We make construction kits from plastic elements and sell them to older children and adult hobbyists. Our builders want an off-road model that really climbs, so we need a radio-controlled 4x4 trial truck, sold as a kit.

1. Volume is 50,000 kits a year.
2. It must join our range: holes 4.9 mm on an 8.0 mm pitch, counterbored 6.2 × 0.8; beams 7.4 × 7.8; cross-shaped shafts 4.8 across with 1.8 arms; studs 4.8 × 1.7; gears of module 1. New shapes are welcome only where they save the builder a fiddly stack.
3. It is built and taken apart by hand. Electrical units may come closed.
4. It should look like a working truck, with an open cab, two seats and a bed.
5. It may be up to 460 mm long and 200 mm wide with the wheels straight, and weigh up to 1.6 kg with cells.
6. It climbs a 30° slope. One wheel can ride 50 mm higher than the other three, with all four still carrying load.
7. Ground clearance on the level is at least 25 mm everywhere between the tyres.
8. It crawls: no more than 0.5 m/s on the level. It turns within a 2 m circle.
9. It runs on 9 V from cells that any shop sells, changed without dismantling the truck. It obeys our 27 MHz hand transmitter and stops when the signal is lost.
10. Users will hold full throttle against a stuck wheel. Nothing may overheat. Use is indoors and on dry ground, and the toy safety rules apply.
11. This is a premium kit, but piece cost still counts.
12. We have moulding halls, a toolroom, and assembly and packing lines. Our suppliers cover motors, electronics, wire goods, turned and stamped metal, extrusions, rubber, textiles, print and cartons.

The designer's answer:

**What the ground asks**

I size everything at the 1.6 kg limit, a weight of 15.7 N. A 30° slope then needs 7.9 N at the tyres. I choose tyres of 85 mm diameter, so that is 0.33 N m at the wheels in all.

The wheels stand 146 mm apart. One wheel 50 mm up tilts its axle by asin(50/146) = 20° against the other axle. If both axles can roll 15° each way, I have 30° in hand, or 73 mm. A wheelbase of 272 mm leaves room for cab and bed overhangs.

**Axles that roll but do not heave**

The usual answer is to hang each axle on links. Then each propeller shaft needs two joints and a sliding piece, and the links must also hold the drive's reaction. I let each axle swing on a large turntable at the end of the central frame instead. The main shaft runs through the middle of both turntables, on the roll axis, so it needs no joints at all. The price is that the axles cannot move straight up and down. At crawling speed I accept that.

Each turntable is an ABS base whose tube turns in an acetal ring. Four stiff pads of the tube are the journal, and four hooks between them keep the ring on.

Two coil struts centre each axle, 32 mm either side of the middle. The wire is 0.7 mm and the rate 0.7 N/mm. On the level each spring is pressed 10 mm, so it pushes 7 N. At full roll the short strut pushes 12 N on a 20 mm arm and the long one 0.5 N on 38 mm, which leaves 0.22 N m an axle. Over the track that shifts 1.5 N from one wheel to the other, against about 3.4 N that each carries at rest even if the truck weighs only 1.39 kg, so the springs alone leave all four loaded. The leaning body's weight and the drive's roll torque shift more, which has to be worked out once the body is weighed. The rod bottoms in its sleeve at 15° and ends the roll.

**Getting the middle off the ground**

The turntable ring reaches 29 mm below the roll axis. With the axle line at the wheels' centres, clearance would be 42.5 − 29 = 13.5 mm, which fails. Tyres of 108 mm would cure it, but they ask more torque of every shaft.

I put a spur pair of 8 and 24 teeth in each hub instead. Its centres are 16 mm apart, so the axle line rises by 16 mm and clearance becomes 29.5 mm. The pair also gives 3:1 at the very end, so the half shafts carry only a third of the wheels' torque.

Each hub is a knuckle and a portal bar, tied by short links and shafts with the gears between. All four hubs use the same knuckle, portal bar and gears. At the rear a track rod pinned to the axle locks them.

The front hubs turn on kingpins. A wheel stands 41 mm outside its kingpin, so half the truck's weight on it gives a moment of 7.9 × 41 = 320 N mm. The hub's two eyes are 16 mm apart and pass this to the pin as 20 N each way, so the pin's bending is at most 20 × 8 = 160 N mm. It is a 4.8 mm acetal tube with a bore of 3 mm at most and a section modulus of 9.2 mm³, so it sees up to 17 MPa. Full drive on one jammed wheel is worse: wheel and half shaft together twist the hub with 0.61 + 0.20 = 0.81 N m, which by the same sum is up to 44 MPa, or 47 MPa with the weight's share at right angles. For that reason it has no ridge or side window like the other long pins, only a slot at its tip. Acetal yields at about 65 MPa but creeps under a held load, so the pin has to be tested with a wheel held fast.

**Motors and gears**

Three bevel pairs of 12:20 and the hub pair make 13.9:1. With a gear efficiency of 70%, the slope needs 0.034 N m at the motors' outlets. One geared can motor gives 0.049 N m per ampere above its idle 0.16 A, so 0.031 N m at its rated 0.8 A. That is short, so I use two motors on one cross shaft.

Each motor case has two outlets. The fast one would drive the truck at 0.56 m/s, over the limit. The slow one turns at 1,240 rpm, which gives 0.40 m/s.

There is no slip clutch. The board holds both motors to 1.6 A together, which is 0.61 N m at the wheels, or 14 N. If a single front wheel takes all of that, its ball joint carries 0.20 N m, and the 3.8 mm neck sees 16 × 200 / (π × 3.8³) = 19 MPa.

The main shaft's torque also tries to roll the body, by up to 0.17 N m. The four springs resist with 0.44 N m at full roll, so on level ground the body leans several degrees under full drive. Its own weight, high above the roll axis, tips it further. Whether it stays off its stop there must be calculated too, and the springs made stiffer if it doesn't. With one wheel high up it can reach the stop.

**Steering on the axle**

A steering motor on the frame would need a linkage across the roll joint, and the roll would steer the wheels. I put the gear motor on the front axle, where only its lead crosses over. An 8:40 pair, a pinion and rack and a 24 mm arm give 30:1. At its 0.2 A limit the motor turns the hubs with 0.40 N m. Scrubbing both front tyres on the spot with full grip takes 2 × 3.9 N × 41 mm = 0.32 N m. Two lugs on the rack end the lock at 27° each way.

**Power, cab and bed**

A small 9 V block sags badly at the 1.8 A I may draw, so I use six AA cells, three on each side of the receiver unit. The frame is full of motors and shafts, so the unit sits on the bed, where its two lids snap off upward and each cell carrier slides out. A 3 A resettable fuse guards the board.

The drive leads drop through the bed to the motors, and each motor's cap clamps its own. The steering lead loops round the unit's tail and runs forward to a clip under its nose, with a little slack for the roll. The aerial is a wire in a 4 mm tube, with a soft cap to protect eyes.

A moulded cab shell would be a large tool for one kit. I build the cab from shafts, sleeves and angle connectors, which are light and belong in the range. The shapes of this kit's own are the knuckle, portal bar, steering arm, rack, upright and nose plate.

**Moulding it**

At this volume, with hundreds of pins in a kit, nearly everything is injection moulded.

- Beams are ABS in plain two-part moulds whose core pins meet at the parting. Pockets between the holes keep the walls even.
- Frames need four slides for their side holes.
- Pins and shafts are acetal and lie in the parting, with the pins' slots along the pull. Only the four wheel shafts are steel, cut from drawn bar. Friction pins have ribs of 4.98 mm in the 4.9 mm holes, so the moulds must be true to about 0.02 mm.
- Meshing gears alternate between acetal and PA6, because a plastic running on itself wears faster.

**Building and service**

The central frame goes up in layers from left to right, with shafts and motors inside. The axles plug onto the main shaft and are pinned to their turntables. Then come the deck with the receiver, the diagonals, struts, bed, cab and wheels. Some gears must be held in line while a shaft is fed through them, which is the fiddliest moment of the build. Four pins with grips free the receiver.

**Check against the brief**

- Volume: the process suits it, since nearly every piece is moulded. Cavities and machine hours are still to be planned.
- Looks: met, with an open cab and two seats, though the bed is an open frame without a floor.
- Size: met, about 411 mm long over the chains and 181 mm wide.
- Mass: estimated at 1.39 kg, to be weighed.
- Slope: at their rating the motors give 1.8 times the torque needed. Grip is to be tested.
- One wheel 50 mm up: the travel is met, with 73 mm at the stops. The load on all four is open until the body's lean is worked out.
- Clearance: met as drawn, 29.5 mm under the turntables. The tyres may squash by 4.5 mm at most, which is to be measured.
- Speed: met, 0.40 m/s unloaded.
- Turning: 1.4 m by geometry. There are no differentials, so the truck will run wide; to be tested.
- 9 V, 27 MHz, cell change: met by layout. Radio behaviour is to be tested.
- Stop on lost signal: met on the level and on mild slopes, but on steep ones the truck may still creep, as below.
- Range sizes and building by hand: the holes, beams, shafts, studs and builder's gears have the brief's sizes. Only the closed units have screws, but the force to press and pull pins and shafts is to be tested.
- Stalling: heat is to be tested. The board's limit is 2 × 0.8 = 1.6 A, the two motors' rating, which still gives the torque I count on for the slope. They won't share that quite evenly, so one may sit above its 0.8 A, with a thermal protector behind it. Strength is not assured until the kingpins, and the gears and cross holes on the steel wheel shafts, are tested, as below.
- Toy safety: to be tested.
- Cost: not costed; pieces and tools must be before release.

The hardest-worked spot is a wheel shaft. If one jammed wheel takes the whole 0.61 N m, its cross section of about 15 mm⁴ sees 610 × 1.8 / 15 = 73 MPa, more than acetal bears. An acetal shaft would twist for good unless the tyre slipped on its rim first. So the four wheel shafts are steel of the same section, about 17 g more in all, and the gears and cross holes on them have to be tested at that torque. The ball joints also run unevenly, by about 12% at full lock. There is no brake, and motor drag alone, 2 × 0.049 × 0.16 = 0.016 N m at the cross shaft, would hold the truck on mild slopes only, up to about 19°. So whenever it isn't driving, the board shorts both drive motors through its bridge. A 30° slope then turns the cross shaft with 0.33 / 13.9 = 0.024 N m, or 0.24 A in each motor, against 3 A stalled at 9 V. So even without friction the truck creeps at about 8% of its full speed, or 0.03 m/s, and whether friction stops it altogether is to be tested. With the switch off or the cells flat the bridge is open, and the truck parks on mild slopes only. If friction doesn't stop the creep, the cross shaft needs a brake that holds without power, which would cure both.

The tests of heat, of the kingpins, of the gears and cross holes, and of the creep hold up the kit's release, because until they are passed the truck may still run too hot, break or roll away in ordinary play.

design.py (build123d, millimetres) builds the pieces and their assembly, and ends with product, the parts list, where each made piece names the folder of its shop programs. Its other words: bodies: what moves as one, the first standing still; joins: how the copies of a body hold; joints: a tree, each at 0 in the pose drawn; stops: copies that meet at the end of a range; loops: pins that close a linkage; couples: gears, screws, belts and cables; rolls: how it runs on the floor; springs: their two ends; cables: drawn only; order: each copy with the way it comes from, and how far; show: about six seconds of the product at work; along: threaded on before the wire is fixed; yearly: how many are made in a year; spec: the ratings, loads, sizes and flows of such a product; drives: what moves each axis. Part 1 of 3:

FILE: design.py
"""Radio-controlled 4x4 trial truck, sold as a construction kit: standard moulded elements, and a few mouldings of its own.

X runs to the rear, Y to the truck's right, Z up. Places in the building steps are in studs of 8 mm, all other sizes in mm.
"""

from collections import Counter, namedtuple
from contextlib import contextmanager
from functools import cache, partial
from math import acos, asin, atan2, cos, degrees, hypot, pi, radians, sin, sqrt, tan

from build123d import *


STUD = 8
BEAM_W, BEAM_T = 7.4, 7.8
HOLE_D, RECESS_D, RECESS_H = 4.9, 6.2, 0.8
SHAFT_D, ARM = 4.8, 1.8  # cross shaft; it runs in a pin hole
GRIP_D, GRIP_ARM = 4.72, 1.84  # cross hole; it grips the tips of the shaft's arms
KNOB_D, KNOB_H, CLUTCH_D, PLATE_T = 4.8, 1.7, 4.71, 3.2  # stud, the hole that clutches it, and plate
PIN_BORE, PIN_COLLAR_D, PIN_COLLAR_H, PIN_SLOT, PIN_SLOT_L = 3.0, 6.0, 1.4, 1.1, 6
PIN_LIP_D, PIN_LIP_ARC = 5.6, 80
PIN_RIB_D, PIN_RIB_L = 4.98, 2.4  # a friction pin's ribs, which the slots let spring against each beam's hole
PIN_RIDGE_D, PIN_RIDGE_ARC, PIN_WINDOW = 5.2, 40, (1.8, 9.4)  # a long pin's low ridge between two beams, and the long window that lets it spring in
DRAFT = 0.6  # degrees, on the deep walls along a mould's pull
LEAD_IN = 0.3
PLAY = 0.1  # what an element stays short of its cell
CORE_W, CORE_R, CORE_H = 5, 3.45, 2.8  # coring between a beam's holes
WAIST_D, RIB_PITCH = 6.7, 2  # bushes and ribbed tubes
SOCKET_FLOOR, SOCKET_L = 3.5, 11.5  # angle connector, from its eye
SOCKET_WINDOWS = ((3.5, 6, 1), (6, 9, -1), (9, 12.5, 1))  # from, to, side: they form a slanted socket without a slide
UPRIGHT_HOLES = (0, 1.5, 3, 4)  # the second hole holds the frame's core half a stud low

# Gears
MODULE, PRESSURE_ANGLE, BACKLASH = 1, 20, 0.2
PINION, HUB_WHEEL, STEERING_WHEEL, RING_TEETH = 8, 24, 40, 56
PINION_SHIFT, GEAR_W, GEAR_WEB = 0.3, 3.7, 1.8
BEVEL_SMALL, BEVEL_LARGE = 12, 20
BEVEL_FACES = {BEVEL_SMALL: (7.2, 10.4, 7.1), BEVEL_LARGE: (4.1, 7.9, 10.8)}  # toe and heel from the apex, outer radius
RACK_TEETH, RACK_EYE, RACK_LUG = 10, 24, 3
THRUST_D, THRUST_WALL = 13, 1.5  # the ring on a crown gear's back
BALL_D, BALL_NECK, BALL_STUD_D, BALL_STUD_R = 5.4, 3.8, 2.2, 3.8  # pinned ball joint at a kingpin
CUP_D, CUP_BORE, CUP_SLOT, CUP_MOUTH, CUP_FLOOR, JOINT_BASE = 7.9, 5.6, 2.5, 2, 2.9, 4.2

# Turntable
TABLE_R, TABLE_BORE_R, TABLE_PLATE, TABLE_GAP = 25, 11, 2.5, 0.2
JOURNAL_R, JOURNAL_BORE, JOURNAL_END, RING_TOP = 10.85, 18.7, -8.4, 2.4  # the tube that its ring turns on
HOOKS, HOOK_W, HOOK_GAP, HOOK_BARB, HOOK_ROOT, HOOK_Z = 4, 7, 1.3, 0.5, -5.4, 2.6  # the tongues of that tube that keep the ring on

# Wheel
TYRE_R, TYRE_W, TYRE_WALL, CROWN_R, TREAD_H, TREAD_BLOCKS = 42.5, 35, 2, 25, 1.6, 22
TREAD_ROWS = [(-16.4, -7.2), (-7, -0.2), (0.2, 7), (7.2, 16.4)]
RIM_R, FLANGE_R, RIM_W, RIM_WALL, SPOKES = 26, 29, 33, 1.5, 6
DISH_R, DISH_H, SPOKE_FOOT, RIM_HUB_H = 21.5, 3, 10.5, 7.5  # the cone round the rim's web, where its ribs begin, and its hub
BEAD_STRETCH = 0.8  # the tyre's beads are so much smaller than the rim, and drive by friction
PROP_R, PROP_W, PROP_RIM_R, PROP_GROOVES = 55, 62, 29, 22

# Strut
SLEEVE_SEAT, SLEEVE_L, SLEEVE_D, SLEEVE_BORE, SLEEVE_FLOOR = 27, 31, 6.4, 3.9, 4.4
ROD_SEAT, ROD_D, ROD_BARB, ROD_NOSE = 11, 3.6, 0.9, 1.6
ROD_SLOT, ROD_SLOT_L = 1.6, 8  # the split tip that lets the barbs in
SPRING_D, SPRING_WIRE, SPRING_COILS, SPRING_FREE = 8, 0.7, 9, 31.5  # 0.7 N/mm: the four right the body with 0.44 N m at full roll

# Drive motor, from its slow outlet; its inside
OUTLET_PITCH, CAN_X, OUTLET_D = 16, 60, 7
CASE_WALL, CASE_SPLIT, CASE_H, COVER_H, BARREL_R, BARREL_END, CAP_Z, CAP_W = 1.5, 8, 15.9, 20, 12.6, 43, 40.1, 28.6
CASE_OUTLINE = ((-11.5, -8), (-3, -15), (70, -15), (75, -9), (75, 9), (70, 15), (-3, 15), (-11.5, 8))
COVER_OUTLINE = ((-10.5, -7), (-4, -11.5), (49, -11.5), (49, 11.5), (-4, 11.5), (-10.5, 7))
COVER_ROOM = tuple((min(x, CAN_X - BARREL_R), y) for x, y in COVER_OUTLINE)
CAP_EYES = [(x, y) for x in (-4, 4) for y in (-16, 16)]
CASE_EYES, CASE_EYE_D = [(x, y) for x in (16, 24, 32, 56) for y in (-16, 16)], 8.1
CASE_PEGS = [(x, side * y) for x, y in ((8, 12.4), (70, 9)) for side in (-1, 1)]
CAN_D, CAN_FLATS, CAN_L, CAN_SHAFT, SHAFT_FLAT = 20.4, 15.4, 25, 2, 0.7
BARREL_VENT, BARREL_VENTS = (8, 1.2), (24.3, 27.3, 30.3)  # cooling slots in the grooves, above and below
CAP_GROOVE = (30, 1.2)  # two cross on the cap's face
CAP_BEAD, LEAD_GAP = 0.2, 1.3  # the ring that keeps the cap on, and the gap that squeezes the lead
MOTOR_MODULE, MOTOR_PINION, CLUSTER, IDLER, FAST, SLOW = 0.6, 10, (42, 12), 24, (34, 22), 31
CLUSTER_X = CAN_X - MOTOR_MODULE * (MOTOR_PINION + CLUSTER[0]) / 2 - 0.05
IDLER_X = CLUSTER_X - MOTOR_MODULE * (CLUSTER[1] + IDLER) / 2 - 0.05
LOW_TRAIN, HIGH_TRAIN, TRAIN_W = 6.2, 10, 3.4
POST_D, POST_FOOT, POSTS = 3, 1.6, ((IDLER_X, 8), (CLUSTER_X, 14))  # ISO 2338 pins that the gears run on: place and length
SERVO_W, SERVO_L = 23.6, 48  # steering motor, a bought gear motor

# Receiver unit, over the middle of the bed rails
UNIT_FLOOR, UNIT_SPLIT, UNIT_WALL = 4.2, 7, 1.6
# x, half width, top of the side, top of the shoulder, top of the spine
UNIT_TOP, UNIT_DECK = 50.5, 35.6
HUMP_ROWS = [(0, 24, 33, 43, 50.3), (20, 24, 35, 44, 51), (38, 24, 35, 44, 50.3), (52, 24, 33.5, 41, 46.5), (62, 24, 31, 36, 40), (71, 24, 28, 32, UNIT_DECK)]
TAIL_ROWS = [HUMP_ROWS[-1], (84, 24, 24, 30, UNIT_DECK), (96, 18, 22, 29, UNIT_DECK), (106, 18, 20, 28, UNIT_DECK), (113, 18, 16, 21, 26)]
SPINE_W, NOSE_X, NOSE_W, NOSE_HUB_Z, NOSE_RING = 26, -15, 24, 12.5, 3.55
BROW = ((-2, 25.5), (5.5, 43))  # the slope behind the louvres
VISOR = ((6.5, 44.4), (3, 45), (2, 46.5), (2, 48.2), (3, 49.6), (6.5, 50))
LOUVRES = [(-3.6 + 1.4 * k, 28 + 3.3 * k) for k in range(5)]  # x of the edge, z
SCOOP_PLAN, SCOOP_H = ((17, -22.6), (56, -22.6), (50, -13), (50, 13), (56, 22.6), (17, 22.6), (12, 13), (12, -13)), 1.6  # the raised panel on each shoulder
LEDGE, LEDGE_TOP = (24, 40, 78), 35.2  # length, width and middle of the step beside the front socket
LUG, LUG_Y, LUG_TOP = (16, 2.4, 8), 22.2, 39  # the same, of the ear above each cheek
EYELET, EYELET_D, EYELET_BORE = (90, 13.5), 11, 8  # the ring on each side of the tail
CHEEK_PLAN, CHEEK_TOP = ((-1.5, -32), (7.8, -32), (7.8, 32), (-1.5, 32)), 32
# pin recesses in the spine, the ledges, the ears and the fins: x, y of the floor, z
SHELL_HOLES = [*[(x, 12.3, 46.8) for x in (11, 19, 27)], *[(x, 19.2, 32) for x in (70, 78, 86)], *[(x, 22, 35.8) for x in (4, 12)], *[(x, 15.5, 27.5) for x in (109, 117)]]
SHELL_RECESS_D = 4.3
TAIL_FIN, TAIL_FIN_Y = ((100, UNIT_SPLIT), (112, UNIT_SPLIT), (112, 20), (121, 23.5), (121, 30), (119.5, 31.5), (106, 31.5), (100, 26)), 17.8
# x, top of the side, crown
POD_ROWS = [(7, 24, 33.5), (18, 26.5, 35.6), (32, 28, 36), (46, 28, 36), (60, 26, 35.8), (73, 22.5, 35.3), (84, 18, 31)]
POD_PLAN, POD_SKIRT = ((8, 24.1), (83, 24.1), (83, 46), (74, 52), (13, 52), (8, 45)), -2
POD_PANEL, POD_PANEL_Z = (32, 4, 38, 52.8), 17  # the shallow sunk panel in a lid's side
POD_VENT, POD_VENT_Y, POD_VENTS = (8, 2.4), 39.5, (12, 16.5, 21)
LATCH_W, LATCH_T, LATCH_BACK, LATCH_BARB = 5, 1.4, 2.1, 1  # the hooks that catch in a vent at each end of a lid
POD_POSTS, POD_POST_H = [(11.4, 33), (78.5, 33)], 31
UNIT_EYES = (1, 9)  # in studs
NOSE_LUG_HOLES = [(x, side) for x in (-1, 0) for side in (-1, 1)]  # in studs, under the nose
CLIP_X, CLIP_L, CLIP_T, CLIP_H = -12.5, 4, 1.2, 6  # two jaws under the nose, which grip the steering lead on edge
UNIT_SCREWS, PILOT_TOPS = [(-6.5, 0), (106.4, 0)], (21, 24)
BOARD_X, BOARD_Z, BOARD_L, BOARD_W, BOARD_T, BOARD_HOLE_D = 47, 10, 90, 32, 1.6, 2.7
BOARD_HOLES = [(x, y) for x in (-41.5, 41.5) for y in (-12.5, 12.5)]
CELL_D, CELL_L, CELL_X, CARRIER_END = 14.3, 50.3, 44, 3.6  # AA cell, IEC LR6
CELL_PLACES = [(-7.4, 7.4), (7.4, 7.4), (0, 20.2)]  # in the carrier
CARRIER_Y, CARRIER_RIB, ARCH_TOP = 32.3, 1.4, 24.5  # a carrier lifts over its ribs and slides out sideways
ANTENNA_X, ANTENNA_FOOT, ANTENNA_D, ANTENNA_WALL, ANTENNA_L = 50, 37, 4, 1, 250
# on the board (JST XH for supply and drive, JST PH for the steering): middle, and from there to the second pin
BOARD_PLUGS = {"supply": ((2, -9.5), (-1.25, 0)), "antenna": ((-42, -1.5), (0, 0)), "steering": ((27.5, 12.8), (1, 0)), "drive": ((37.5, 0), (0, -1.25))}
SWITCH_X, SWITCH_SIZE, PLUG_X, PLUG_W, SOCKET_W = 22, (12.7, 6.6), (79, 97), 15.8, 12

# Cab, in studs from the middle of the bed rails
CAB_Y = 9
CAB_FOOT, ROOF_REAR, SILL_FRONT = (-13, 0), (-13, 11), (-25, -2)
NOSE_ANGLE, NOSE_L = 112.5, 5
NOSE_TOP = (SILL_FRONT[0] + NOSE_L * cos(radians(NOSE_ANGLE)), SILL_FRONT[1] + NOSE_L * sin(radians(NOSE_ANGLE)))
ROOF_FRONT = (NOSE_TOP[0] - (ROOF_REAR[1] - NOSE_TOP[1]) / tan(radians(NOSE_ANGLE)), ROOF_REAR[1])
NOSE_EYE_Y, NOSE_FACE, COLUMN = 2, 0.8, (1, 5)
# tiles: length, middle down the panel, middle across it, whether it lies across
TILES = [(4, 2.5, side * y, False) for side in (-1, 1) for y in (5.5, 6.5, 7.5)] + [
    (length, row, y * (-1) ** row, True) for row in (2, 3, 4) for length, y in ((6, -2), (4, 3))] + [
    (length, 1, y, True) for length, y in ((2, -4), (6, 0), (2, 4))]
HANDWHEEL_R = 19
LINK_L, LINK_W, LINK_WIRE, CHAIN_LINKS, CHAIN_EYE, EYE_R = 7.8, 4.2, 1.1, 21, 7.2, 2
HOSE_D, HOSE_DROP, HOSE_R, HOSE_RUN = 7, 8, 52, 50

# Layout, in studs from the middle of the turntables' axis
AXLE_X, TABLE_X, KINGPIN_Y, PORTAL_DROP, HUB_Y = 17, 13, 4, 2, 9
WALL_Z = 0.5  # the frame's sides stand half a stud above its core
OUTLET = (-4, WALL_Z + 5)
DIAGONAL_FOOT, DIAGONAL_HEAD, DIAGONAL = 7, 16, 13
BED_Z = WALL_Z + 1 + sqrt((DIAGONAL - 1) ** 2 - (DIAGONAL_HEAD - DIAGONAL_FOOT) ** 2)
STRUT_Y, STRUT_FOOT, STRUT_HEAD = 4, 3, BED_Z + 1
ARM_L, DRAG_Y, DRAG_L = 3, 5, 2  # steering arm, drag link
ROLL, LOCK = 15, 27  # degrees each way

FRONT_ROLL, REAR_ROLL, STEER = -11, 13, 12
PROP_AT, WHEEL_ROUND = (-128, -135), round(2 * pi * TYRE_R)

X, Y, Z = Vector(1, 0, 0), Vector(0, 1, 0), Vector(0, 0, 1)
SIDES = (-1, 1)
ON_FLOOR = (Align.CENTER, Align.CENTER, Align.MIN)
EDGE, FACE = BEAM_W / 2, BEAM_T / 2
SEAT = FACE - RECESS_H  # where a pin hole's recess begins
SLOPE = tan(radians(DRAFT))


# Features that the elements share


def row(count, way=X):
    return [way * STUD * k for k in range(count)]


@cache
def turned(*profile):
    """A body of revolution about Z from (r, z) corners."""
    with BuildPart() as body:
        with BuildSketch(Plane.XZ):
            with BuildLine():
                Polyline(*profile, close=True)
            make_face()
        revolve()
    return body.part


def both_ends(*half):
    """A profile that is the same at both ends, from its upper half."""
    return (*half, *[(r, -z) for r, z in reversed(half) if z])


def pin_hole():
    bore, recess = HOLE_D / 2, RECESS_D / 2
    return turned(*both_ends((bore, 0), (bore + SEAT * SLOPE, SEAT), (recess, SEAT), (recess + SLOPE, SEAT + 1), (0, SEAT + 1)))


@cache
def cross(diameter, arm):
    with BuildSketch() as section:
        Rectangle(2 * diameter, arm)
        Rectangle(arm, 2 * diameter)
        Circle(diameter / 2, mode=Mode.INTERSECT)
    return section.sketch


@cache
def cross_socket(depth):
    """A cross hole from Z = 0 up, which widens toward its mouth."""
    with BuildPart() as hole:
        loft([cross(GRIP_D, GRIP_ARM), Pos(0, 0, depth) * cross(GRIP_D + 2 * depth * SLOPE, GRIP_ARM + 2 * depth * SLOPE)], ruled=True)
    return hole.part


@cache
def cross_hole(length=STUD):
    with BuildPart() as hole:
        add(cross_socket(length / 2))
        mirror(about=Plane.XY)
    return hole.part


@cache
def cross_bore(length=STUD):
    """A short straight cross hole, formed by one core."""
    with BuildPart() as hole:
        extrude(cross(GRIP_D, GRIP_ARM), length / 2, both=True)
    return hole.part


@cache
def coring():
    """The pockets between two holes, on both faces."""
    with BuildPart() as pockets:
        with Locations((0, 0, FACE)):
            add(slab(STUD - 2, CORE_W, 2 * CORE_H))
        with GridLocations(STUD, 0, 2, 1):
            add(cone(2 * CORE_R, 0, SEAT), mode=Mode.SUBTRACT)
        mirror(about=Plane.XY)
    return pockets.part


@cache
def blank(length, width=BEAM_W, height=BEAM_T):
    """A round-ended bar from the origin along X, drafted from its middle."""
    with BuildPart() as bar:
        with BuildSketch():
            with Locations((length / 2, 0)):
                SlotCenterToCenter(length, width) if length else Circle(width / 2)
        extrude(amount=height / 2, taper=DRAFT)
        mirror(about=Plane.XY)
    return bar.part


@cache
def slab(length, width, height=BEAM_T):
    """A square bar about the origin, drafted from its middle."""
    with BuildPart() as bar:
        with BuildSketch():
            Rectangle(length, width)
        extrude(amount=height / 2, taper=DRAFT)
        mirror(about=Plane.XY)
    return bar.part


@cache
def prism(outline, z0, z1, inset=0.0, taper=DRAFT):
    """A drafted block on this outline, from z0, where it is widest, to z1."""
    with BuildPart() as block:
        with BuildSketch(Plane.XY.offset(z0)):
            Polygon(*outline, align=None)
            if inset:
                offset(amount=-inset, kind=Kind.INTERSECTION)
        extrude(amount=z1 - z0, taper=taper)
    return block.part


def oblong(length, width, x=0, y=0):
    return tuple((x + i * length / 2, y + j * width / 2) for i, j in ((-1, -1), (1, -1), (1, 1), (-1, 1)))


def cone(diameter, z0, z1):
    """A boss or core that has this diameter at z0 and narrows by the draft toward z1."""
    return turned((0, z0), (diameter / 2, z0), (diameter / 2 - abs(z1 - z0) * SLOPE, z1), (0, z1))


def flare(diameter, z0, z1):
    """The same, widening toward z1."""
    return cone(diameter + 2 * abs(z1 - z0) * SLOPE, z1, z0)


def between(places):
    return [(a + b) / 2 for a, b in zip(places, places[1:]) if abs((b - a).length - STUD) < 0.01]


ALONG_X, ALONG_Y = Rotation(0, 90, 0), Rotation(-90, 0, 0)


# Beams


def keyed_hole():
    """A cross hole with the recesses of a pin hole."""
    return [cross_hole(), *[flare(RECESS_D, side * SEAT, side * STUD) for side in SIDES]]


def make_beam(holes):
    with BuildPart() as beam:
        add(blank((holes - 1) * STUD))
        with Locations(*row(holes)):
            add(pin_hole(), mode=Mode.SUBTRACT)
        with Locations(*between(row(holes))):
            add(coring(), mode=Mode.SUBTRACT)
    return beam.part


def make_upright():
    places = [X * STUD * k for k in UPRIGHT_HOLES]
    with BuildPart() as beam:
        add(blank(places[-1].X))
        with Locations(*places):
            add(pin_hole(), mode=Mode.SUBTRACT)
        with Locations(*between(places)):
            add(coring(), mode=Mode.SUBTRACT)
        with Locations(*[(a + b) / 2 + Z * side * FACE for a, b in zip(places, places[1:3]) for side in SIDES]):
            add(slab(4, CORE_W, 2 * CORE_H), mode=Mode.SUBTRACT)
    return beam.part


def make_bent_beam(long, short, keyed=False):
    """A keyed one has a cross hole at its long end."""
    *places, last = row(long)
    with BuildPart() as beam:
        add(blank(last.X))
        add(blank((short - 1) * STUD), rotation=(0, 0, 90))
        with Locations(*places, *row(short, Y)[1:]):
            add(pin_hole(), mode=Mode.SUBTRACT)
        with Locations(last):
            add(keyed_hole() if keyed else pin_hole(), mode=Mode.SUBTRACT)
        with Locations(*between(row(long)), *[Location(place, (0, 0, 90)) for place in between(row(short, Y))]):
            add(coring(), mode=Mode.SUBTRACT)
    return beam.part


def make_link(holes):
    """A short beam with a cross hole at each end."""
    first, *middle, last = row(holes)
    with BuildPart() as link:
        add(blank(last.X))
        with Locations(first, last):
            add(keyed_hole(), mode=Mode.SUBTRACT)
        for place in middle:
            add(Pos(place) * pin_hole(), mode=Mode.SUBTRACT)
        with Locations(*between(row(holes))):
            add(coring(), mode=Mode.SUBTRACT)
    return link.part


FRAME_TOP_HOLES = [Vector(x, y) * STUD for x in (-3, -1, 1, 3) for y in (-2, 2)]
FRAME_SIDE_HOLES = [(Vector(x, 2 * side) * STUD, Y * side) for x in (-2, 0, 2) for side in SIDES] + [
    (Vector(3 * side, y) * STUD, X * side) for y in (-1, 0, 1) for side in SIDES]


@cache
def side_hole(*grooves):
    """A pin hole along Z whose inner recess is a groove along Y, so that one slide can form it. Each groove widens from its first Y to its second."""
    with BuildPart() as hole:
        add(turned((0, -FACE), (HOLE_D / 2, -FACE), (HOLE_D / 2, SEAT), (RECESS_D / 2, SEAT), (RECESS_D / 2, FACE + 1), (0, FACE + 1)))
        for narrow, wide in grooves:
            add(ALONG_Y * prism(oblong(RECESS_D + 0.2, 1.4, 0, SEAT + 0.6), wide, narrow))
    return hole.part


def across_pull(place, way):
    return Plane(place, Z.cross(way), way).location


def make_frame():
    """Its bars are square, so gears and bushes bear on them as on a beam's face."""
    with BuildPart() as frame:
        with BuildSketch():
            RectangleRounded(6 * STUD + BEAM_T, 4 * STUD + BEAM_T, FACE)
        extrude(amount=FACE, taper=DRAFT)
        with BuildSketch(Plane.XY.offset(FACE)):
            RectangleRounded(6 * STUD - BEAM_T, 4 * STUD - BEAM_T, 0.6)
        extrude(amount=-FACE, taper=DRAFT, mode=Mode.SUBTRACT)
        mirror(about=Plane.XY)
        with Locations(*FRAME_TOP_HOLES):
            add(pin_hole(), mode=Mode.SUBTRACT)
        with Locations(*[across_pull(*hole) for hole in FRAME_SIDE_HOLES]):
            add(side_hole((0, STUD / 2), (0, -STUD / 2)), mode=Mode.SUBTRACT)
    return frame.part


# Blocks and connectors


def make_block(holes):
    """A bar whose holes cross each other: "o" is a pin hole along Z, "x" one along Y, "+" a cross hole along Y."""
    places = row(len(holes))
    length = places[-1].X
    with BuildPart() as block:
        for hole, place in zip(holes, places):
            if hole == "o":
                add(Pos(place) * blank(0))
            else:
                add(Pos(place) * ALONG_Y * turned((0, -EDGE), (FACE, -EDGE), (FACE, EDGE), (0, EDGE)))
        with Locations((length / 2, 0)):
            Box(length, BEAM_W, BEAM_T)
        with Locations((length / 2, 0)):
            add(slab(length + 2 * STUD, BEAM_W - 0.02, BEAM_T - 0.02), mode=Mode.INTERSECT)
        for hole, place in zip(holes, places):
            add(Pos(place) * {"o": pin_hole(), "x": ALONG_Y * pin_hole(), "+": ALONG_Y * cross_bore()}[hole], mode=Mode.SUBTRACT)
    return block.part


KNUCKLE_EYES = [(Vector(0, 0, -STUD), -X), (Vector(2 * STUD, 0, -STUD), X)]


def make_knuckle():
    """The inner cheek of a portal hub, with two eyes for the kingpin."""
    with BuildPart() as eye:
        with BuildSketch(Plane.YZ):
            with Locations((0, -STUD / 2)):
                SlotCenterToCenter(STUD, BEAM_W, rotation=90)
        extrude(amount=STUD, both=True)
        add(prism(oblong(BEAM_T - 0.04, BEAM_W - 0.04), 0, -2 * STUD), mode=Mode.INTERSECT)
        add(ALONG_Y * cross_bore(), mode=Mode.SUBTRACT)
    with BuildPart() as knuckle:
        add(make_block("+o+"))
        with Locations((0, 0), (2 * STUD, 0)):
            add(eye.part)
        with Locations(*[across_pull(*hole) for hole in KNUCKLE_EYES]):
            add(side_hole(), mode=Mode.SUBTRACT)
    return knuckle.part


ARM_POST = 2.5 * STUD - PLAY


def arm_pocket(margin=0.0):
    """The coring in the back of the steering arm's post."""
    return prism(oblong(4.4 + margin, 6 + margin, 0, 7.6), 0, STUD - 1.6 + margin)


def make_steering_arm():
    """A foot on two tie shafts of the left hub, and before it a post with a socket for the drag link's pin."""
    depth = STUD - PLAY
    with BuildPart() as arm:
        with BuildSketch():
            with Locations((STUD, 0)):
                SlotCenterToCenter(2 * STUD, BEAM_W)
        extrude(amount=-depth, taper=DRAFT)
        with BuildSketch():
            Circle(EDGE)
            Rectangle(BEAM_W, ARM_POST, align=(Align.CENTER, Align.MIN))
        extrude(amount=depth, taper=DRAFT)
        add([cross_hole(2 * STUD), Pos(2 * STUD, 0) * Rot(180, 0, 0) * cross_socket(STUD)], mode=Mode.SUBTRACT)
        add([arm_pocket(), prism(oblong(STUD, 4.4, STUD), -depth, -1.5)], mode=Mode.SUBTRACT)
        with Locations((0, ARM_POST - STUD / 2 + PLAY, STUD / 2)):
            add(ALONG_Y * cross_bore(STUD + 2 * PLAY), mode=Mode.SUBTRACT)
    return arm.part


def make_connector(*angles):
    """An eye with a shaft socket at each angle."""
    with BuildPart() as connector:
        add(blank(0))
        for angle in angles:
            add(Rot(0, 0, angle) * ALONG_X * turned((0, 0), (EDGE - 0.1, 0), (EDGE - 0.1, SOCKET_L), (0, SOCKET_L)))
        add(pin_hole(), mode=Mode.SUBTRACT)
        for angle in angles:
            add(Rot(0, 0, angle) * Pos(SOCKET_FLOOR + STUD / 2, 0) * ALONG_X * cross_bore(), mode=Mode.SUBTRACT)
            if angle % 90:
                add([socket_window(angle, *window) for window in SOCKET_WINDOWS], mode=Mode.SUBTRACT)
    return connector.part


def socket_window(angle, start, end, side, depth=0.0, margin=0.0):
    opening = oblong(end - start + STUD * SLOPE, GRIP_D + STUD * SLOPE + margin, (start + end) / 2)
    return Rot(0, 0, angle) * prism(opening, side * STUD / 2, -side * depth)


def make_stud_clip():
    with BuildPart() as clip:
        add(blank(0))
        add(ALONG_X * turned((0, 2), (3.2, 2), (3.2, STUD / 2), (KNOB_D / 2, STUD / 2), (KNOB_D / 2, STUD / 2 + KNOB_H), (0, STUD / 2 + KNOB_H)))
        add(cross_hole(), mode=Mode.SUBTRACT)
    return clip.part


# Pins, shafts and bushes, all along Z


@cache
def pin_lips(*profile, arc=PIN_LIP_ARC):
    """Two arcs of this section, one on each side of a pin that can spring in."""
    with BuildPart() as lips:
        with BuildSketch(Plane.XZ.rotated((0, 0, -arc / 2))):
            Polygon(*profile, align=None)
        revolve(revolution_arc=arc)
        mirror(about=Plane.YZ)
    return lips.part


@cache
def pin_shank(cells, friction=False, ridges=None):
    """A hollow, slotted shank from Z = 0 up, with a ridge between each two beams, or only the first so many, and lips at its tip.

    All have ramps on both sides, so a hand can pull it out. A friction pin also has ribs in every beam.
    """
    body, lip, ridge, rib, bore, end = SHAFT_D / 2, PIN_LIP_D / 2, PIN_RIDGE_D / 2, PIN_RIB_D / 2, PIN_BORE / 2, cells * STUD - 0.15
    root, seams, (width, length) = lip - 0.7, range(STUD, cells * STUD, STUD)[:ridges], PIN_WINDOW
    with BuildPart() as shank:
        add(turned((bore - end * SLOPE, 0), (body, 0), (body, end - 0.25), (body - 0.25, end), (bore, end)))
        add(pin_lips((root, end - 1.1), (lip, end - 0.45), (lip, end - 0.35), (lip - 0.45, end), (root, end)))
        for k in range(cells * friction):
            add(Pos(0, 0, (k + 0.6) * STUD) * pin_lips(*both_ends((rib, PIN_RIB_L / 2), (root, PIN_RIB_L)), arc=PIN_RIDGE_ARC))
        with Locations((0, 0, end)):
            Box(PIN_SLOT, STUD, 2 * (PIN_SLOT_L - 1.5 if seams else PIN_SLOT_L), mode=Mode.SUBTRACT)
        for z in seams:
            add(pin_lips((root, z - 1.6), (ridge, z - 0.65), (ridge, z - 0.45), (root, z + 1.4), arc=PIN_RIDGE_ARC))
            with Locations((0, 0, z + 2.4)):
                Box(width, STUD, length, align=(Align.CENTER, Align.CENTER, Align.MAX), mode=Mode.SUBTRACT)
    return shank.part


def collar(z0=-PIN_COLLAR_H / 2, z1=PIN_COLLAR_H / 2):
    return turned((PIN_BORE / 2 + 0.3, z0), (PIN_COLLAR_D / 2, z0), (PIN_COLLAR_D / 2, z1), (PIN_BORE / 2 + 0.3, z1))


def make_pin(cells, friction=True):
    """One stud long below its collar, and this many above."""
    with BuildPart() as pin:
        add(collar())
        add(pin_shank(cells, friction))
        add(pin_shank(1, friction), rotation=(0, 180, 0))
    return pin.part


@cache
def shaft(z0, z1):
    """Its arms are chamfered on their tips and flanks, which leads and turns them into a cross hole."""
    tip = SHAFT_D / 2
    with BuildPart() as bar:
        with BuildSketch(Plane.XZ, Plane.YZ) as arm:
            with Locations((0, (z0 + z1) / 2)):
                Rectangle(ARM, z1 - z0)
            chamfer(arm.vertices(), LEAD_IN)
        extrude(amount=SHAFT_D, both=True)
        add(turned((0, z0), (tip - 0.5, z0), (tip, z0 + 0.5), (tip, z1 - 0.5), (tip - 0.5, z1), (0, z1)), mode=Mode.INTERSECT)
    return bar.part


def make_axle(studs):
    with BuildPart() as axle:
        add(shaft(PLAY - studs * STUD / 2, studs * STUD / 2 - PLAY))
    return axle.part


def make_axle_pin(cells, friction=True, studs=1):
    """A cross shaft of so many studs below Z = 0, a pin above."""
    with BuildPart() as pin:
        add(pin_shank(cells, friction))
        add(turned((0, 0), (PIN_COLLAR_D / 2, 0), (PIN_COLLAR_D / 2, PIN_COLLAR_H / 2), (0, PIN_COLLAR_H / 2)))
        add(shaft(PLAY - studs * STUD, 0.6))
    return pin.part


def make_head_pin(cells, ridges=1):
    """A pivot; its head and its lips lie in the outer recesses."""
    with BuildPart() as pin:
        add(pin_shank(cells, ridges=ridges))
        add(collar(0, PIN_COLLAR_H / 2))
    return pin.part


def make_stud_pin():
    with BuildPart() as pin:
        add(pin_shank(1))
        add(turned((0, -KNOB_H), (KNOB_D / 2, -KNOB_H), (KNOB_D / 2, 0), (PIN_COLLAR_D / 2, 0), (PIN_COLLAR_D / 2, PIN_COLLAR_H / 2), (0, PIN_COLLAR_H / 2)))
    return pin.part


def spool(length, flange):
    end, waist = length / 2 - PLAY, WAIST_D / 2
    return turned(*both_ends((waist, end - flange), (EDGE, end - flange), (EDGE, end - LEAD_IN), (EDGE - LEAD_IN, end), (0, end)))


def make_bush(length):
    with BuildPart() as bush:
        add(spool(length, 1.2))
        add(cross_bore(), mode=Mode.SUBTRACT)
    return bush.part


def make_bush_pin(cells):
    with BuildPart() as pin:
        add(pin_shank(cells, friction=True))
        with Locations((0, 0, -STUD / 2 + PLAY)):
            add(spool(STUD, 1.2))
        with Locations((0, 0, -STUD / 2 - 1.2)):
            add(cross_bore(), mode=Mode.SUBTRACT)
    return pin.part


def ribbed(studs):
    end, waist = studs * STUD / 2 - PLAY, WAIST_D / 2
    grooves = [RIB_PITCH * (k + 0.5) for k in range(studs * STUD // RIB_PITCH // 2 - 1)]
    corners = [corner for z in grooves for corner in ((EDGE, z - 0.5), (waist, z), (EDGE, z + 0.5))]
    return turned(*both_ends(*corners, (EDGE, end), (0, end)))


def make_joiner(ribs):
    end = STUD - PLAY
    with BuildPart() as joiner:
        add(ribbed(2) if ribs else turned(*both_ends((EDGE, end - LEAD_IN), (EDGE - LEAD_IN, end), (0, end))))
        add(cross_hole(2 * STUD), mode=Mode.SUBTRACT)
    return joiner.part


def make_tube(studs):
    """A ribbed sleeve that grips its shaft in the middle."""
    with BuildPart() as tube:
        add(ribbed(studs))
        add(turned(*both_ends((GRIP_D / 2, 2), (GRIP_D / 2 + (studs * STUD / 2 - 2) * SLOPE, studs * STUD / 2), (0, studs * STUD / 2))), mode=Mode.SUBTRACT)
    return tube.part


def make_spacer():
    with BuildPart() as spacer:
        add(blank(0))
        add(pin_hole(), mode=Mode.SUBTRACT)
    return spacer.part


# Gears


def involute_flank(teeth, module, shift, addendum):
    """Radius and half angle of a tooth at its root, along its flank and at its tip."""
    pitch, pressure = module * teeth / 2, radians(PRESSURE_ANGLE)
    base, root, tip = pitch * cos(pressure), pitch + module * (shift - 1.25), pitch + module * (shift + addendum)
    involute = lambda angle: tan(angle) - angle
    half = module * (pi / 4 + shift * tan(pressure) - BACKLASH / 4) / pitch + involute(pressure)
    foot = max(base, root + 0.2 * module)
    return [(r, half - involute(acos(min(base / r, 1)))) for r in (root, foot, (foot + tip) / 2, tip)]


def polar(radius, angle):
    return (radius * cos(angle), radius * sin(angle))


@cache
def toothed(teeth, flank, gap_on_x):
    """A wheel's outline from one tooth's flank."""
    step, edges = 2 * pi / teeth, []
    for k in range(teeth):
        middle = step * (k + gap_on_x / 2)
        up, down = ([(*polar(r, middle + side * half), 0) for r, half in flank] for side in SIDES)
        onward = (*polar(flank[0][0], middle + step - flank[0][1]), 0)
        edges += [Edge.make_line(*up[:2]), Edge.make_three_point_arc(*up[1:]), Edge.make_line(up[-1], down[-1]),
                  Edge.make_three_point_arc(*down[:0:-1]), Edge.make_line(down[1], down[0]), Edge.make_line(down[0], onward)]
    return Face(Wire(edges))


def spur(teeth, module=MODULE, shift=0.0, gap_on_x=False):
    return toothed(teeth, tuple(involute_flank(teeth, module, shift, 0.8 if shift > 0 else 0.95)), gap_on_x)


def make_pinion():
    with BuildPart() as gear:
        extrude(spur(PINION, shift=PINION_SHIFT), FACE - PLAY, both=True)
        add(cross_hole(), mode=Mode.SUBTRACT)
    return gear.part


def make_gear(teeth):
    inner = [(x, y) for x in (-4, 4) for y in (-4, 4)]
    holes = inner + ([(3 * x, y) for x, y in inner] + [(x, 3 * y) for x, y in inner]) * (teeth == STEERING_WHEEL)
    with BuildPart() as gear:
        extrude(spur(teeth, shift=-PINION_SHIFT, gap_on_x=True), GEAR_W / 2, both=True)
        with Locations(*[(0, 0, side * (GEAR_WEB / 2 + 1)) for side in SIDES]):
            Cylinder(MODULE * teeth / 2 - 3.2, 2, mode=Mode.SUBTRACT)
        with Locations(*holes):
            add(blank(0, 6.8, GEAR_W + 2))
        add(blank(0, 6.6))
        with Locations(*holes):
            add(turned(*both_ends((HOLE_D / 2, 0), (HOLE_D / 2 + STUD / 2 * SLOPE, STUD / 2), (0, STUD / 2))), mode=Mode.SUBTRACT)
        add(cross_hole(), mode=Mode.SUBTRACT)
    return gear.part


def make_bevel(teeth, mate):
    """The pitch cone's apex is the origin. The hub, and a crown gear's thrust ring, end against the beam one and a half studs from it."""
    cone_angle, height, large = atan2(teeth, mate), MODULE * mate / 2, teeth > mate
    pitch = MODULE * teeth / 2 / cos(cone_angle)
    flank = tuple((r * cos(cone_angle) * height / (height - (r - pitch) * sin(cone_angle)), half / cos(cone_angle))
                  for r, half in involute_flank(2 * pitch / MODULE, MODULE, -0.15 if large else 0.15, 0.85))
    (toe, heel, rim), end = BEVEL_FACES[teeth], 1.5 * STUD
    sections = [toothed(teeth, tuple((r * z / height, half) for r, half in flank), large).moved(Location((0, 0, z))) for z in (toe, heel)]
    with BuildPart() as gear:
        loft(sections, ruled=True)
        Cylinder(rim, 2 * end, mode=Mode.INTERSECT)
        if large:
            add(cone(THRUST_D, heel, end))
            add(flare(THRUST_D - 2 * THRUST_WALL, heel, end), mode=Mode.SUBTRACT)
        add(cone(BEAM_W - 0.2, heel, end))
        with Locations((0, 0, toe)):
            add(cross_socket(STUD), mode=Mode.SUBTRACT)
    return gear.part


def linkage(angle):
    """The rack's travel and the drag link's swing at this steering angle."""
    arm = Vector(ARM_L, DRAG_Y - KINGPIN_Y).rotate(Axis.Z, angle)
    swing = asin((ARM_L - arm.X) / DRAG_L)
    return (KINGPIN_Y + arm.Y - DRAG_L * cos(swing)) * STUD - RACK_EYE, degrees(swing)


def make_rack():
    """At full lock one of its two lugs meets the beam that it slides behind."""
    pitch, datum, lean = pi * MODULE, STUD - MODULE * (PINION / 2 + PINION_SHIFT), tan(radians(PRESSURE_ANGLE))
    root, tip = datum - 1.25 * MODULE, datum + 0.95 * MODULE
    half = lambda z: pitch / 4 - BACKLASH / 4 - (z - datum) * lean
    with BuildPart() as rack:
        with Locations((-RACK_EYE, 0)):
            add(blank(2 * RACK_EYE))
        with Locations(*[(-linkage(side * LOCK)[0] - side * (EDGE + RACK_LUG / 2), -EDGE) for side in SIDES]):
            add(slab(RACK_LUG, RACK_LUG + 1, 4))
        with Locations((0, 0, root)):
            Box(pitch * (RACK_TEETH + 1), STUD, STUD, align=ON_FLOOR, mode=Mode.SUBTRACT)
        with BuildSketch(Plane.XZ):
            with GridLocations(pitch, 0, RACK_TEETH, 1):
                Polygon((-half(root), root), (half(root), root), (half(tip), tip), (-half(tip), tip), align=None)
        extrude(amount=EDGE - 0.1, both=True)
        with Locations((0, 0, -FACE)):
            add(slab(2 * RACK_EYE - STUD - 1, 3.8, 8.6), mode=Mode.SUBTRACT)
        with GridLocations(2 * RACK_EYE, 0, 2, 1):
            add(pin_hole(), mode=Mode.SUBTRACT)
    return rack.part


def make_joint_cup():
    """The socket about the origin centres the ball, and its two slots drive the ball's studs."""
    end, bore = 1.5 * STUD - PLAY, CUP_BORE / 2
    with BuildPart() as cup:
        add(turned((0, CUP_FLOOR), (bore - 1, CUP_FLOOR), (bore, CUP_FLOOR - 1), (bore, 0.9 - CUP_MOUTH), (bore + 0.45, -CUP_MOUTH), (CUP_D / 2, -CUP_MOUTH),
                   (CUP_D / 2, CUP_FLOOR), (EDGE, JOINT_BASE), (EDGE, end), (0, end)))
        with Locations((0, 0, CUP_FLOOR)):
            Box(CUP_SLOT, 2 * CUP_D, STUD, align=(Align.CENTER, Align.CENTER, Align.MAX), mode=Mode.SUBTRACT)
        with Locations((0, 0, JOINT_BASE - PLAY + STUD / 2)):
            add(cross_bore(), mode=Mode.SUBTRACT)
    return cup.part


def make_joint_ball():
    """Its neck clears the cup's mouth at full lock."""
    end, neck, stud = 1.5 * STUD - PLAY, BALL_NECK / 2, BALL_STUD_D / 2
    with BuildPart() as ball:
        Sphere(BALL_D / 2)
        add(ALONG_Y * turned(*both_ends((stud, BALL_STUD_R - LEAD_IN), (stud - LEAD_IN, BALL_STUD_R), (0, BALL_STUD_R))))
        add(turned((0, 0), (neck, 0), (neck, 3.3), (3, 4), (EDGE, JOINT_BASE + 0.6), (EDGE, end), (0, end)))
        with Locations((0, 0, JOINT_BASE - PLAY + STUD / 2)):
            add(cross_bore(), mode=Mode.SUBTRACT)
    return ball.part


# Turntable: its axis is Z, the base's lugs stand at Z = -8 and the ring's at Z = 8

TABLE_LUG_HOLES = [(Vector(2 * side, k, 1) * STUD, X * side) for side in SIDES for k in (-1, 0, 1)]


@cache
def table_lugs(foot):
    with BuildPart() as lugs:
        with BuildSketch(Plane.XY.offset(foot)):
            with GridLocations(4 * STUD, 0, 2, 1):
                Rectangle(BEAM_T, 2 * STUD + BEAM_T)
        extrude(amount=STUD + EDGE - foot, taper=DRAFT)
        with BuildSketch(Plane.YZ):
            RectangleRounded(2 * STUD + BEAM_T + 0.2, 2 * (STUD + EDGE), EDGE)
        extrude(amount=TABLE_R, both=True, mode=Mode.INTERSECT)
        with Locations(*[across_pull(*hole) for hole in TABLE_LUG_HOLES]):
            add(side_hole((-STUD / 2, STUD / 2)), mode=Mode.SUBTRACT)
    return lugs.part


def lug_pockets(floor, margin=0.0):
    """The coring under the two lugs."""
    return [prism(oblong(3.6 + margin, 2.5 * STUD + margin, side * 2 * STUD), floor, STUD / 2 + margin / 2) for side in SIDES]


def make_table_base():
    """Four stiff pads of its tube are the journal. The hooks between them spring from the tube's far end, behind the plate."""
    top, barb = TABLE_PLATE - FACE, TABLE_BORE_R + HOOK_BARB
    tube = turned((0, JOURNAL_END), (JOURNAL_R - 0.25, JOURNAL_END), (JOURNAL_R, HOOK_Z), (barb, HOOK_Z), (barb, HOOK_Z + 0.3), (TABLE_BORE_R - 0.3, FACE), (0, FACE))
    with BuildPart() as hooks:
        add(tube)
        add(hook_arms(HOOK_W), mode=Mode.INTERSECT)
    with BuildPart() as base:
        add(tube)
        split(bisect_by=Plane.XY.offset(top), keep=Keep.BOTTOM)
        add(flare(2 * TABLE_R, -FACE, top))
        add(cone(2 * JOURNAL_R, top, RING_TOP))
        add(table_lugs(FACE), rotation=(0, 180, 0))
        add(lug_pockets(-top), rotation=(0, 180, 0), mode=Mode.SUBTRACT)
        add(hook_gaps(), mode=Mode.SUBTRACT)
        add(hooks.part)
        add(flare(JOURNAL_BORE, JOURNAL_END, FACE), mode=Mode.SUBTRACT)
    return base.part


@cache
def hook_arms(width, wide_end=HOOK_ROOT):
    with BuildPart() as arms:
        with PolarLocations(0, HOOKS // 2, 180 / HOOKS, 180):
            add(prism(oblong(3 * TABLE_BORE_R, width), wide_end, HOOK_ROOT + FACE - wide_end))
    return arms.part


@cache
def hook_gaps():
    """The room beside and behind the hooks, through the tube and the plate."""
    with BuildPart() as gaps:
        add(hook_arms(HOOK_W + 2 * HOOK_GAP, FACE))
        Cylinder(JOURNAL_R + HOOK_GAP, 2 * STUD, mode=Mode.INTERSECT)
    return gaps.part


def make_table_ring():
    floor, top = TABLE_PLATE - FACE + TABLE_GAP, RING_TOP
    with BuildPart() as ring:
        extrude(Pos(0, 0, -FACE) * spur(RING_TEETH), FACE + top)
        add(cone(2 * (TABLE_R + TABLE_GAP), -FACE, floor), mode=Mode.SUBTRACT)
        add(flare(2 * TABLE_BORE_R, floor, top), mode=Mode.SUBTRACT)
        add(table_lugs(top))
        add(lug_pockets(floor), mode=Mode.SUBTRACT)
    return ring.part


# Wheel, about Z, its outer side up


def crown(across, depth=0.0):
    """The radius of the tyre so far from its middle, and so far under the tread's face."""
    return TYRE_R - CROWN_R + sqrt((CROWN_R - depth) ** 2 - across ** 2)


@cache
def carcass(depth):
    side, bead = TYRE_W / 2 - depth, RIM_W / 2 - RIM_WALL - depth
    shoulder, seat = side - 2.5, RIM_R - BEAD_STRETCH - depth
    with BuildSketch(Plane.XZ) as section:
        with BuildLine():
            ThreePointArc((crown(shoulder, TREAD_H + depth), -shoulder), (crown(0, TREAD_H + depth), 0), (crown(shoulder, TREAD_H + depth), shoulder))
            for way in SIDES:
                ThreePointArc((crown(shoulder, TREAD_H + depth), way * shoulder), (FLANGE_R + 3.4 - depth / 4, way * side), (FLANGE_R + 0.1 + depth / 2, way * (bead + 0.5)))
                Polyline((FLANGE_R + 0.1 + depth / 2, way * (bead + 0.5)), (FLANGE_R + 0.1, way * bead), (seat, way * bead))
            Line((seat, -bead), (seat, bead))
        make_face()
    return section.sketch


@cache
def tread_block(start, end):
    """Its sides lean in, most the one toward the tyre's middle."""
    near, far = sorted((start, end), key=abs)
    way = 1 if far > 0 else -1
    top = (near + way * 0.3 + near * 0.1, (near + far) / 2, far - way * 0.25)
    with BuildPart() as block:
        with BuildSketch(Plane.XZ):
            with BuildLine():
                ThreePointArc(*[(crown(z), z) for z in top])
                Polyline((crown(top[2]), top[2]), *[(crown(z, TREAD_H + 1), z) for z in (far, near)], (crown(top[0]), top[0]))
            make_face()
        revolve(revolution_arc=0.62 * 360 / TREAD_BLOCKS)
    return block.part


def make_tyre():
    with BuildPart() as tyre:
        revolve(carcass(0))
        add([Rot(0, 0, 360 / TREAD_BLOCKS * (k + n % 2 / 2)) * tread_block(*span) for n, span in enumerate(TREAD_ROWS) for k in range(TREAD_BLOCKS)])
        revolve(carcass(TYRE_WALL), mode=Mode.SUBTRACT)
    return tyre.part


HUB_Z = -1  # the middle of the rim's hub


def make_rim():
    edge, inside, web = RIM_W / 2, RIM_R - RIM_WALL, HUB_Z + 0.8
    with BuildPart() as rim:
        add(turned(*both_ends((RIM_R, edge - RIM_WALL), (FLANGE_R, edge - RIM_WALL), (FLANGE_R, edge - 0.5), (FLANGE_R - 0.5, edge), (inside + 1.6, edge),
                              (inside + 1.6, edge - 0.5), (inside + 0.1, edge - 1), (inside - 0.2, 0))))
        add(turned((0, web - 1.6), (DISH_R + 0.6, web - 1.6), (inside + 0.5, web + DISH_H - 1.8), (inside + 0.5, web + DISH_H + 0.5), (DISH_R, web), (0, web)))
        with BuildSketch(Plane.XY.offset(web)):
            with PolarLocations(0, SPOKES):
                Polygon(*[polar(r, radians(angle)) for r, angle in ((8.6, 30), (DISH_R - 0.5, 11), (DISH_R - 0.2, 30), (DISH_R - 0.5, 49))], align=None)
        extrude(amount=-1.6, mode=Mode.SUBTRACT)
        with PolarLocations(0, SPOKES):
            add(spoke())
        with Locations((0, 0, HUB_Z)):
            add([blank(0), cone(BEAM_W - 0.4, 0, RIM_HUB_H)])
            with PolarLocations(STUD, 3):
                add(blank(0, 7.2))
                add(pin_hole(), mode=Mode.SUBTRACT)
            add(cross_hole(2 * STUD), mode=Mode.SUBTRACT)
    return rim.part


@cache
def spoke():
    """A rib that climbs from the web to the rim's barrel."""
    reach, top = RIM_R - 1, 11
    with BuildPart() as rib:
        with BuildSketch(Plane.XZ):
            with BuildLine():
                Polyline((reach, top), (reach, HUB_Z + DISH_H), (DISH_R, HUB_Z), (SPOKE_FOOT, HUB_Z), (SPOKE_FOOT + 0.4, 2))
                ThreePointArc((SPOKE_FOOT + 0.4, 2), (18, 4.4), (reach, top))
            make_face()
        extrude(amount=1, both=True)
        with Locations((0, 0, HUB_Z)):
            add(slab(2 * RIM_R, 1.3, 2 * RIM_W / 2), mode=Mode.INTERSECT)
    return rib.part


def make_prop_tyre():
    half, fall = PROP_W / 2, 4.5
    with BuildPart() as tyre:
        with BuildSketch(Plane.XZ):
            with BuildLine():
                ThreePointArc((PROP_R - fall, 4 - half), (PROP_R, 0), (PROP_R - fall, half - 4))
                for way in SIDES:
                    ThreePointArc((PROP_R - fall, way * (half - 4)), (40, way * half), (PROP_RIM_R, way * (half - 3)))
                Line((PROP_RIM_R, 3 - half), (PROP_RIM_R, half - 3))
            make_face()
        revolve()
        with BuildPart(mode=Mode.PRIVATE) as groove:
            with BuildSketch(Plane.XZ):
                with BuildLine():
                    ThreePointArc((PROP_R - 1.2, 1), (PROP_R - 2.6, half / 2), (PROP_R - fall - 2.6, half))
                    Polyline((PROP_R - fall - 2.6, half), (PROP_R + 1, half), (PROP_R + 1, 1), (PROP_R - 1.2, 1))
                make_face()
            extrude(amount=3.2, both=True)
        add([Rot(0, 0, (k + n / 2) * 360 / PROP_GROOVES) * Rot(180 * n, 0, 0) * groove.part for n in (0, 1) for k in range(PROP_GROOVES)], mode=Mode.SUBTRACT)
        add(turned(*both_ends((PROP_R - 6, 10), (PROP_R - 11, half - 7), (PROP_RIM_R, half - 7))), mode=Mode.SUBTRACT)
    return tyre.part


def make_prop_rim():
    edge = PROP_W / 2 - 3
    with BuildPart() as rim:
        add(turned(*both_ends((PROP_RIM_R, edge), (PROP_RIM_R - 2, edge), (PROP_RIM_R - 3, edge - 4))))
        with Locations((0, 0, -15)):
            Cylinder(11, 6)
            with PolarLocations(17, 6):
                Box(19, 5, 4)
            with PolarLocations(7, 3):
                Cylinder(HOLE_D / 2, 6, mode=Mode.SUBTRACT)
    return rim.part


# Strut: each eye lies about Z, and the piece runs from it along X


def strut_length(roll):
    return (Vector(0, STRUT_Y, STRUT_FOOT).rotate(Axis.X, roll) - Vector(0, STRUT_Y, STRUT_HEAD)).length * STUD


ROD_L = round(strut_length(ROLL) - SLEEVE_FLOOR, 1)  # the rod bottoms at the end of the axle's roll
WINDOW_END = round(strut_length(-ROLL) - ROD_L + ROD_NOSE + PLAY, 1)


def make_strut_sleeve():
    with BuildPart() as sleeve:
        add(blank(0))
        add(ALONG_X * turned((0, 0), (EDGE - 0.1, 0), (EDGE - 0.1, SLEEVE_SEAT - 1), (SPRING_D / 2, SLEEVE_SEAT - 1), (SPRING_D / 2, SLEEVE_SEAT),
                             (SLEEVE_D / 2, SLEEVE_SEAT), (SLEEVE_D / 2, SLEEVE_L), (0, SLEEVE_L)))
        add(pin_hole(), mode=Mode.SUBTRACT)
        add(ALONG_X * flare(SLEEVE_BORE, SLEEVE_FLOOR, SLEEVE_L), mode=Mode.SUBTRACT)
        with Locations(((SLEEVE_FLOOR + WINDOW_END) / 2, 0)):
            Box(WINDOW_END - SLEEVE_FLOOR, 1.6, STUD, mode=Mode.SUBTRACT)
    return sleeve.part


def make_strut_rod():
    stem = ROD_D / 2
    with BuildPart() as rod:
        add(blank(0))
        add(ALONG_X * turned((0, 0), (2.7, 0), (2.7, 5), (stem + 0.2, 5.6), (stem + 0.2, 6.4), (2.7, 6.6), (2.7, ROD_SEAT - 2), (SPRING_D / 2, ROD_SEAT - 1.4), (SPRING_D / 2, ROD_SEAT),
                             (SLEEVE_D / 2, ROD_SEAT), (SLEEVE_D / 2, ROD_SEAT + 1.2), (stem, ROD_SEAT + 1.6), (stem, ROD_L - 0.2), (stem - 0.2, ROD_L), (0, ROD_L)))
        add(pin_hole(), mode=Mode.SUBTRACT)
        with Locations(*[(ROD_SEAT - 1.6, 0, side * STUD / 2) for side in SIDES]):
            add(slab(5, 2, STUD - 1.8), mode=Mode.SUBTRACT)
        with BuildSketch(Plane.XZ):
            Polygon(*both_ends((ROD_L - ROD_NOSE, stem + ROD_BARB), (ROD_L - ROD_NOSE + 0.3, stem + ROD_BARB), (ROD_L - 0.1, stem - 0.3)), align=None)
        extrude(amount=0.6, both=True)
        with Locations((ROD_L, 0)):
            Box(2 * ROD_SLOT_L, STUD, ROD_SLOT, mode=Mode.SUBTRACT)
    return rod.part


def make_spring(length):
    with BuildPart() as spring:
        Cylinder(SPRING_D / 2, length, align=ON_FLOOR)
        Hole(SPRING_D / 2 - SPRING_WIRE)
    return spring.part

# Drive motor: the slow outlet is the Z axis, Z = 0 the outer face of the case's base


@cache
def case_half(face):
    """The gear case from its joint out to this face, with the eyes that pins go into."""
    way = 1 if face > CASE_SPLIT else -1
    with BuildPart() as half:
        add(prism(CASE_OUTLINE, CASE_SPLIT, face))
        with Locations(*CASE_EYES):
            add(cone(CASE_EYE_D + 0.3, CASE_SPLIT, face))
        add(prism(CASE_OUTLINE, CASE_SPLIT, face - way * CASE_WALL, CASE_WALL), mode=Mode.SUBTRACT)
        with Locations(*CASE_EYES):
            add(flare(CASE_EYE_D, CASE_SPLIT, face - way * CASE_WALL))
        with Locations(*CASE_PEGS):
            add(flare(4.6, CASE_SPLIT, face - way * CASE_WALL))
        with Locations(*[(x, y, CASE_SPLIT + way * STUD / 2) for x, y in CASE_EYES]):
            add(pin_hole(), mode=Mode.SUBTRACT)
    return half.part


def make_motor_base():
    floor = PLAY + CASE_WALL
    with BuildPart() as base:
        add(case_half(PLAY))
        with Locations(*CASE_PEGS):
            add(turned((0, CASE_SPLIT), (1.22, CASE_SPLIT), (1.22, CASE_SPLIT + 2.5), (0.9, CASE_SPLIT + 2.8), (0, CASE_SPLIT + 2.8)))
            add(cone(2, 0, CASE_SPLIT - 2), mode=Mode.SUBTRACT)
        with Locations(*[(x, 0) for x, _ in POSTS]):
            add(cone(2 * POST_D, floor, LOW_TRAIN - PLAY))
            with Locations((0, 0, POST_FOOT)):
                Cylinder(POST_D / 2 - 0.02, STUD, align=ON_FLOOR, mode=Mode.SUBTRACT)
        with Locations((CAN_X, 0)):
            add(cone(POST_D, floor, HIGH_TRAIN - 0.3))  # keeps the pinion on its shaft
        for x, shoulder in ((0, HIGH_TRAIN), (OUTLET_PITCH, LOW_TRAIN)):
            with Locations((x, 0)):
                add(cone(OUTLET_D + 2.6, floor, shoulder - PLAY))
                add(flare(OUTLET_D + 0.2, shoulder, 0), mode=Mode.SUBTRACT)
    return base.part


SPIGOT_R = BARREL_R - 0.6


def cap_bead(foot, radius=SPIGOT_R):
    """The ring on the barrel's spigot, and its groove in the cap."""
    return (radius, foot), (radius - SLOPE, foot + 1), (SPIGOT_R + CAP_BEAD, foot + 1.4), (radius - 2.2 * SLOPE, foot + 2.2)


def make_motor_cover():
    roof = CASE_H - CASE_WALL
    fins = [corner for z in (22, 25, 28) for corner in ((BARREL_R - 0.7, z - 1), (BARREL_R - 0.7, z), (BARREL_R, z), (BARREL_R, z + 1.6), (BARREL_R - 0.7, z + 1.6))]
    with BuildPart() as cover:
        add(case_half(CASE_H))
        add(prism(COVER_OUTLINE, CASE_H, COVER_H))
        with Locations((CAN_X, 0)):
            add(turned((0, CASE_H), (BARREL_R + 0.1, CASE_H), (BARREL_R, COVER_H + 1), *fins, (BARREL_R - 0.7, 31), (BARREL_R, 31), (BARREL_R, CAP_Z),
                       *cap_bead(CAP_Z), (SPIGOT_R - 0.03, BARREL_END), (0, BARREL_END)))
        add(prism(COVER_ROOM, roof, COVER_H - CASE_WALL, CASE_WALL), mode=Mode.SUBTRACT)
        with Locations(*[(x, 0, COVER_H) for x in (29, 33, 37, 41)]):
            Box(1.2, 18, 1, mode=Mode.SUBTRACT)
        with Locations((CAN_X, 0, CASE_H)):
            add(can_seat(), mode=Mode.SUBTRACT)
            Cylinder(3.1, 2 * CASE_WALL + 1, mode=Mode.SUBTRACT)
        with Locations(*[(CAN_X, 0, z) for z in BARREL_VENTS]):
            Box(BARREL_VENT[0], 3 * BARREL_R, BARREL_VENT[1], mode=Mode.SUBTRACT)
        with Locations(*CASE_PEGS):
            add(cone(2.4, CASE_SPLIT, roof), mode=Mode.SUBTRACT)
        with Locations((IDLER_X - 4, 0)):
            add(cone(2.6, COVER_H - CASE_WALL, LOW_TRAIN + TRAIN_W + 2 * PLAY))  # keeps the idler on its post
        with Locations((CLUSTER_X, 0)):
            add(cone(2 * POST_D, COVER_H - CASE_WALL, HIGH_TRAIN + TRAIN_W + PLAY))
            add(cone(POST_D + 0.25, HIGH_TRAIN, COVER_H - CASE_WALL), mode=Mode.SUBTRACT)
        with Locations((0, 0), (OUTLET_PITCH, 0)):
            add(cone(OUTLET_D + 2.6, COVER_H - CASE_WALL, HIGH_TRAIN + TRAIN_W + PLAY))
            add(flare(OUTLET_D + 0.2, HIGH_TRAIN, COVER_H), mode=Mode.SUBTRACT)
    return cover.part


@cache
def can_seat():
    """The barrel's bore, with two ribs on the can's flats."""
    depth = BARREL_END - CASE_H
    with BuildPart() as seat:
        add(flare(CAN_D + 0.2, 0, depth))
        with Locations(*[(side * (CAN_FLATS / 2 + PLAY + 2), 0) for side in SIDES]):
            add(slab(4, 1.6, depth), mode=Mode.SUBTRACT)
    return seat.part


def cap_notch():
    """The way in for the lead."""
    return slab(STUD, 3.2, 2 * (BEAM_T - CASE_WALL))


def make_motor_cap():
    """Its middle is the origin. Two posts keep the can down, and a rib clamps the lead on the barrel's rim."""
    half, cut, roof, middle = CAP_W / 2, 7.5, FACE - CASE_WALL, CAP_Z + FACE
    outline = ((-half, -10), (-cut, -18), (cut, -18), (half, -10), (half, 10), (cut, 18), (-cut, 18), (-half, 10))
    with BuildPart() as cap:
        add(prism(outline, -FACE, FACE))
        with Locations(*CAP_EYES):
            add(cone(CASE_EYE_D + 0.5, -FACE, FACE))
            add(pin_hole(), mode=Mode.SUBTRACT)
        add(turned((0, -FACE), *cap_bead(-FACE, SPIGOT_R - 0.03), (SPIGOT_R - 0.1, roof), (0, roof)), mode=Mode.SUBTRACT)
        with Locations((half, 0, -FACE)):
            add(cap_notch(), mode=Mode.SUBTRACT)
        add(prism(oblong(1.2, 5, SPIGOT_R - 1), roof, BARREL_END + LEAD_GAP - middle))
        with GridLocations(0, 14, 1, 2):
            add(cone(2.4, roof, CASE_H + CAN_L + PLAY - middle))
        with BuildSketch(Plane.XY.offset(FACE)):
            RectangleRounded(13, 16, 3)
            for side in SIDES:
                Rectangle(*CAP_GROOVE, rotation=45 * side)
        extrude(amount=-0.4, mode=Mode.SUBTRACT)
    return cap.part


def make_post(length):
    with BuildPart() as pin:
        Cylinder(POST_D / 2, length, align=ON_FLOOR)
        chamfer(pin.edges().filter_by(GeomType.CIRCLE), LEAD_IN)
    return pin.part
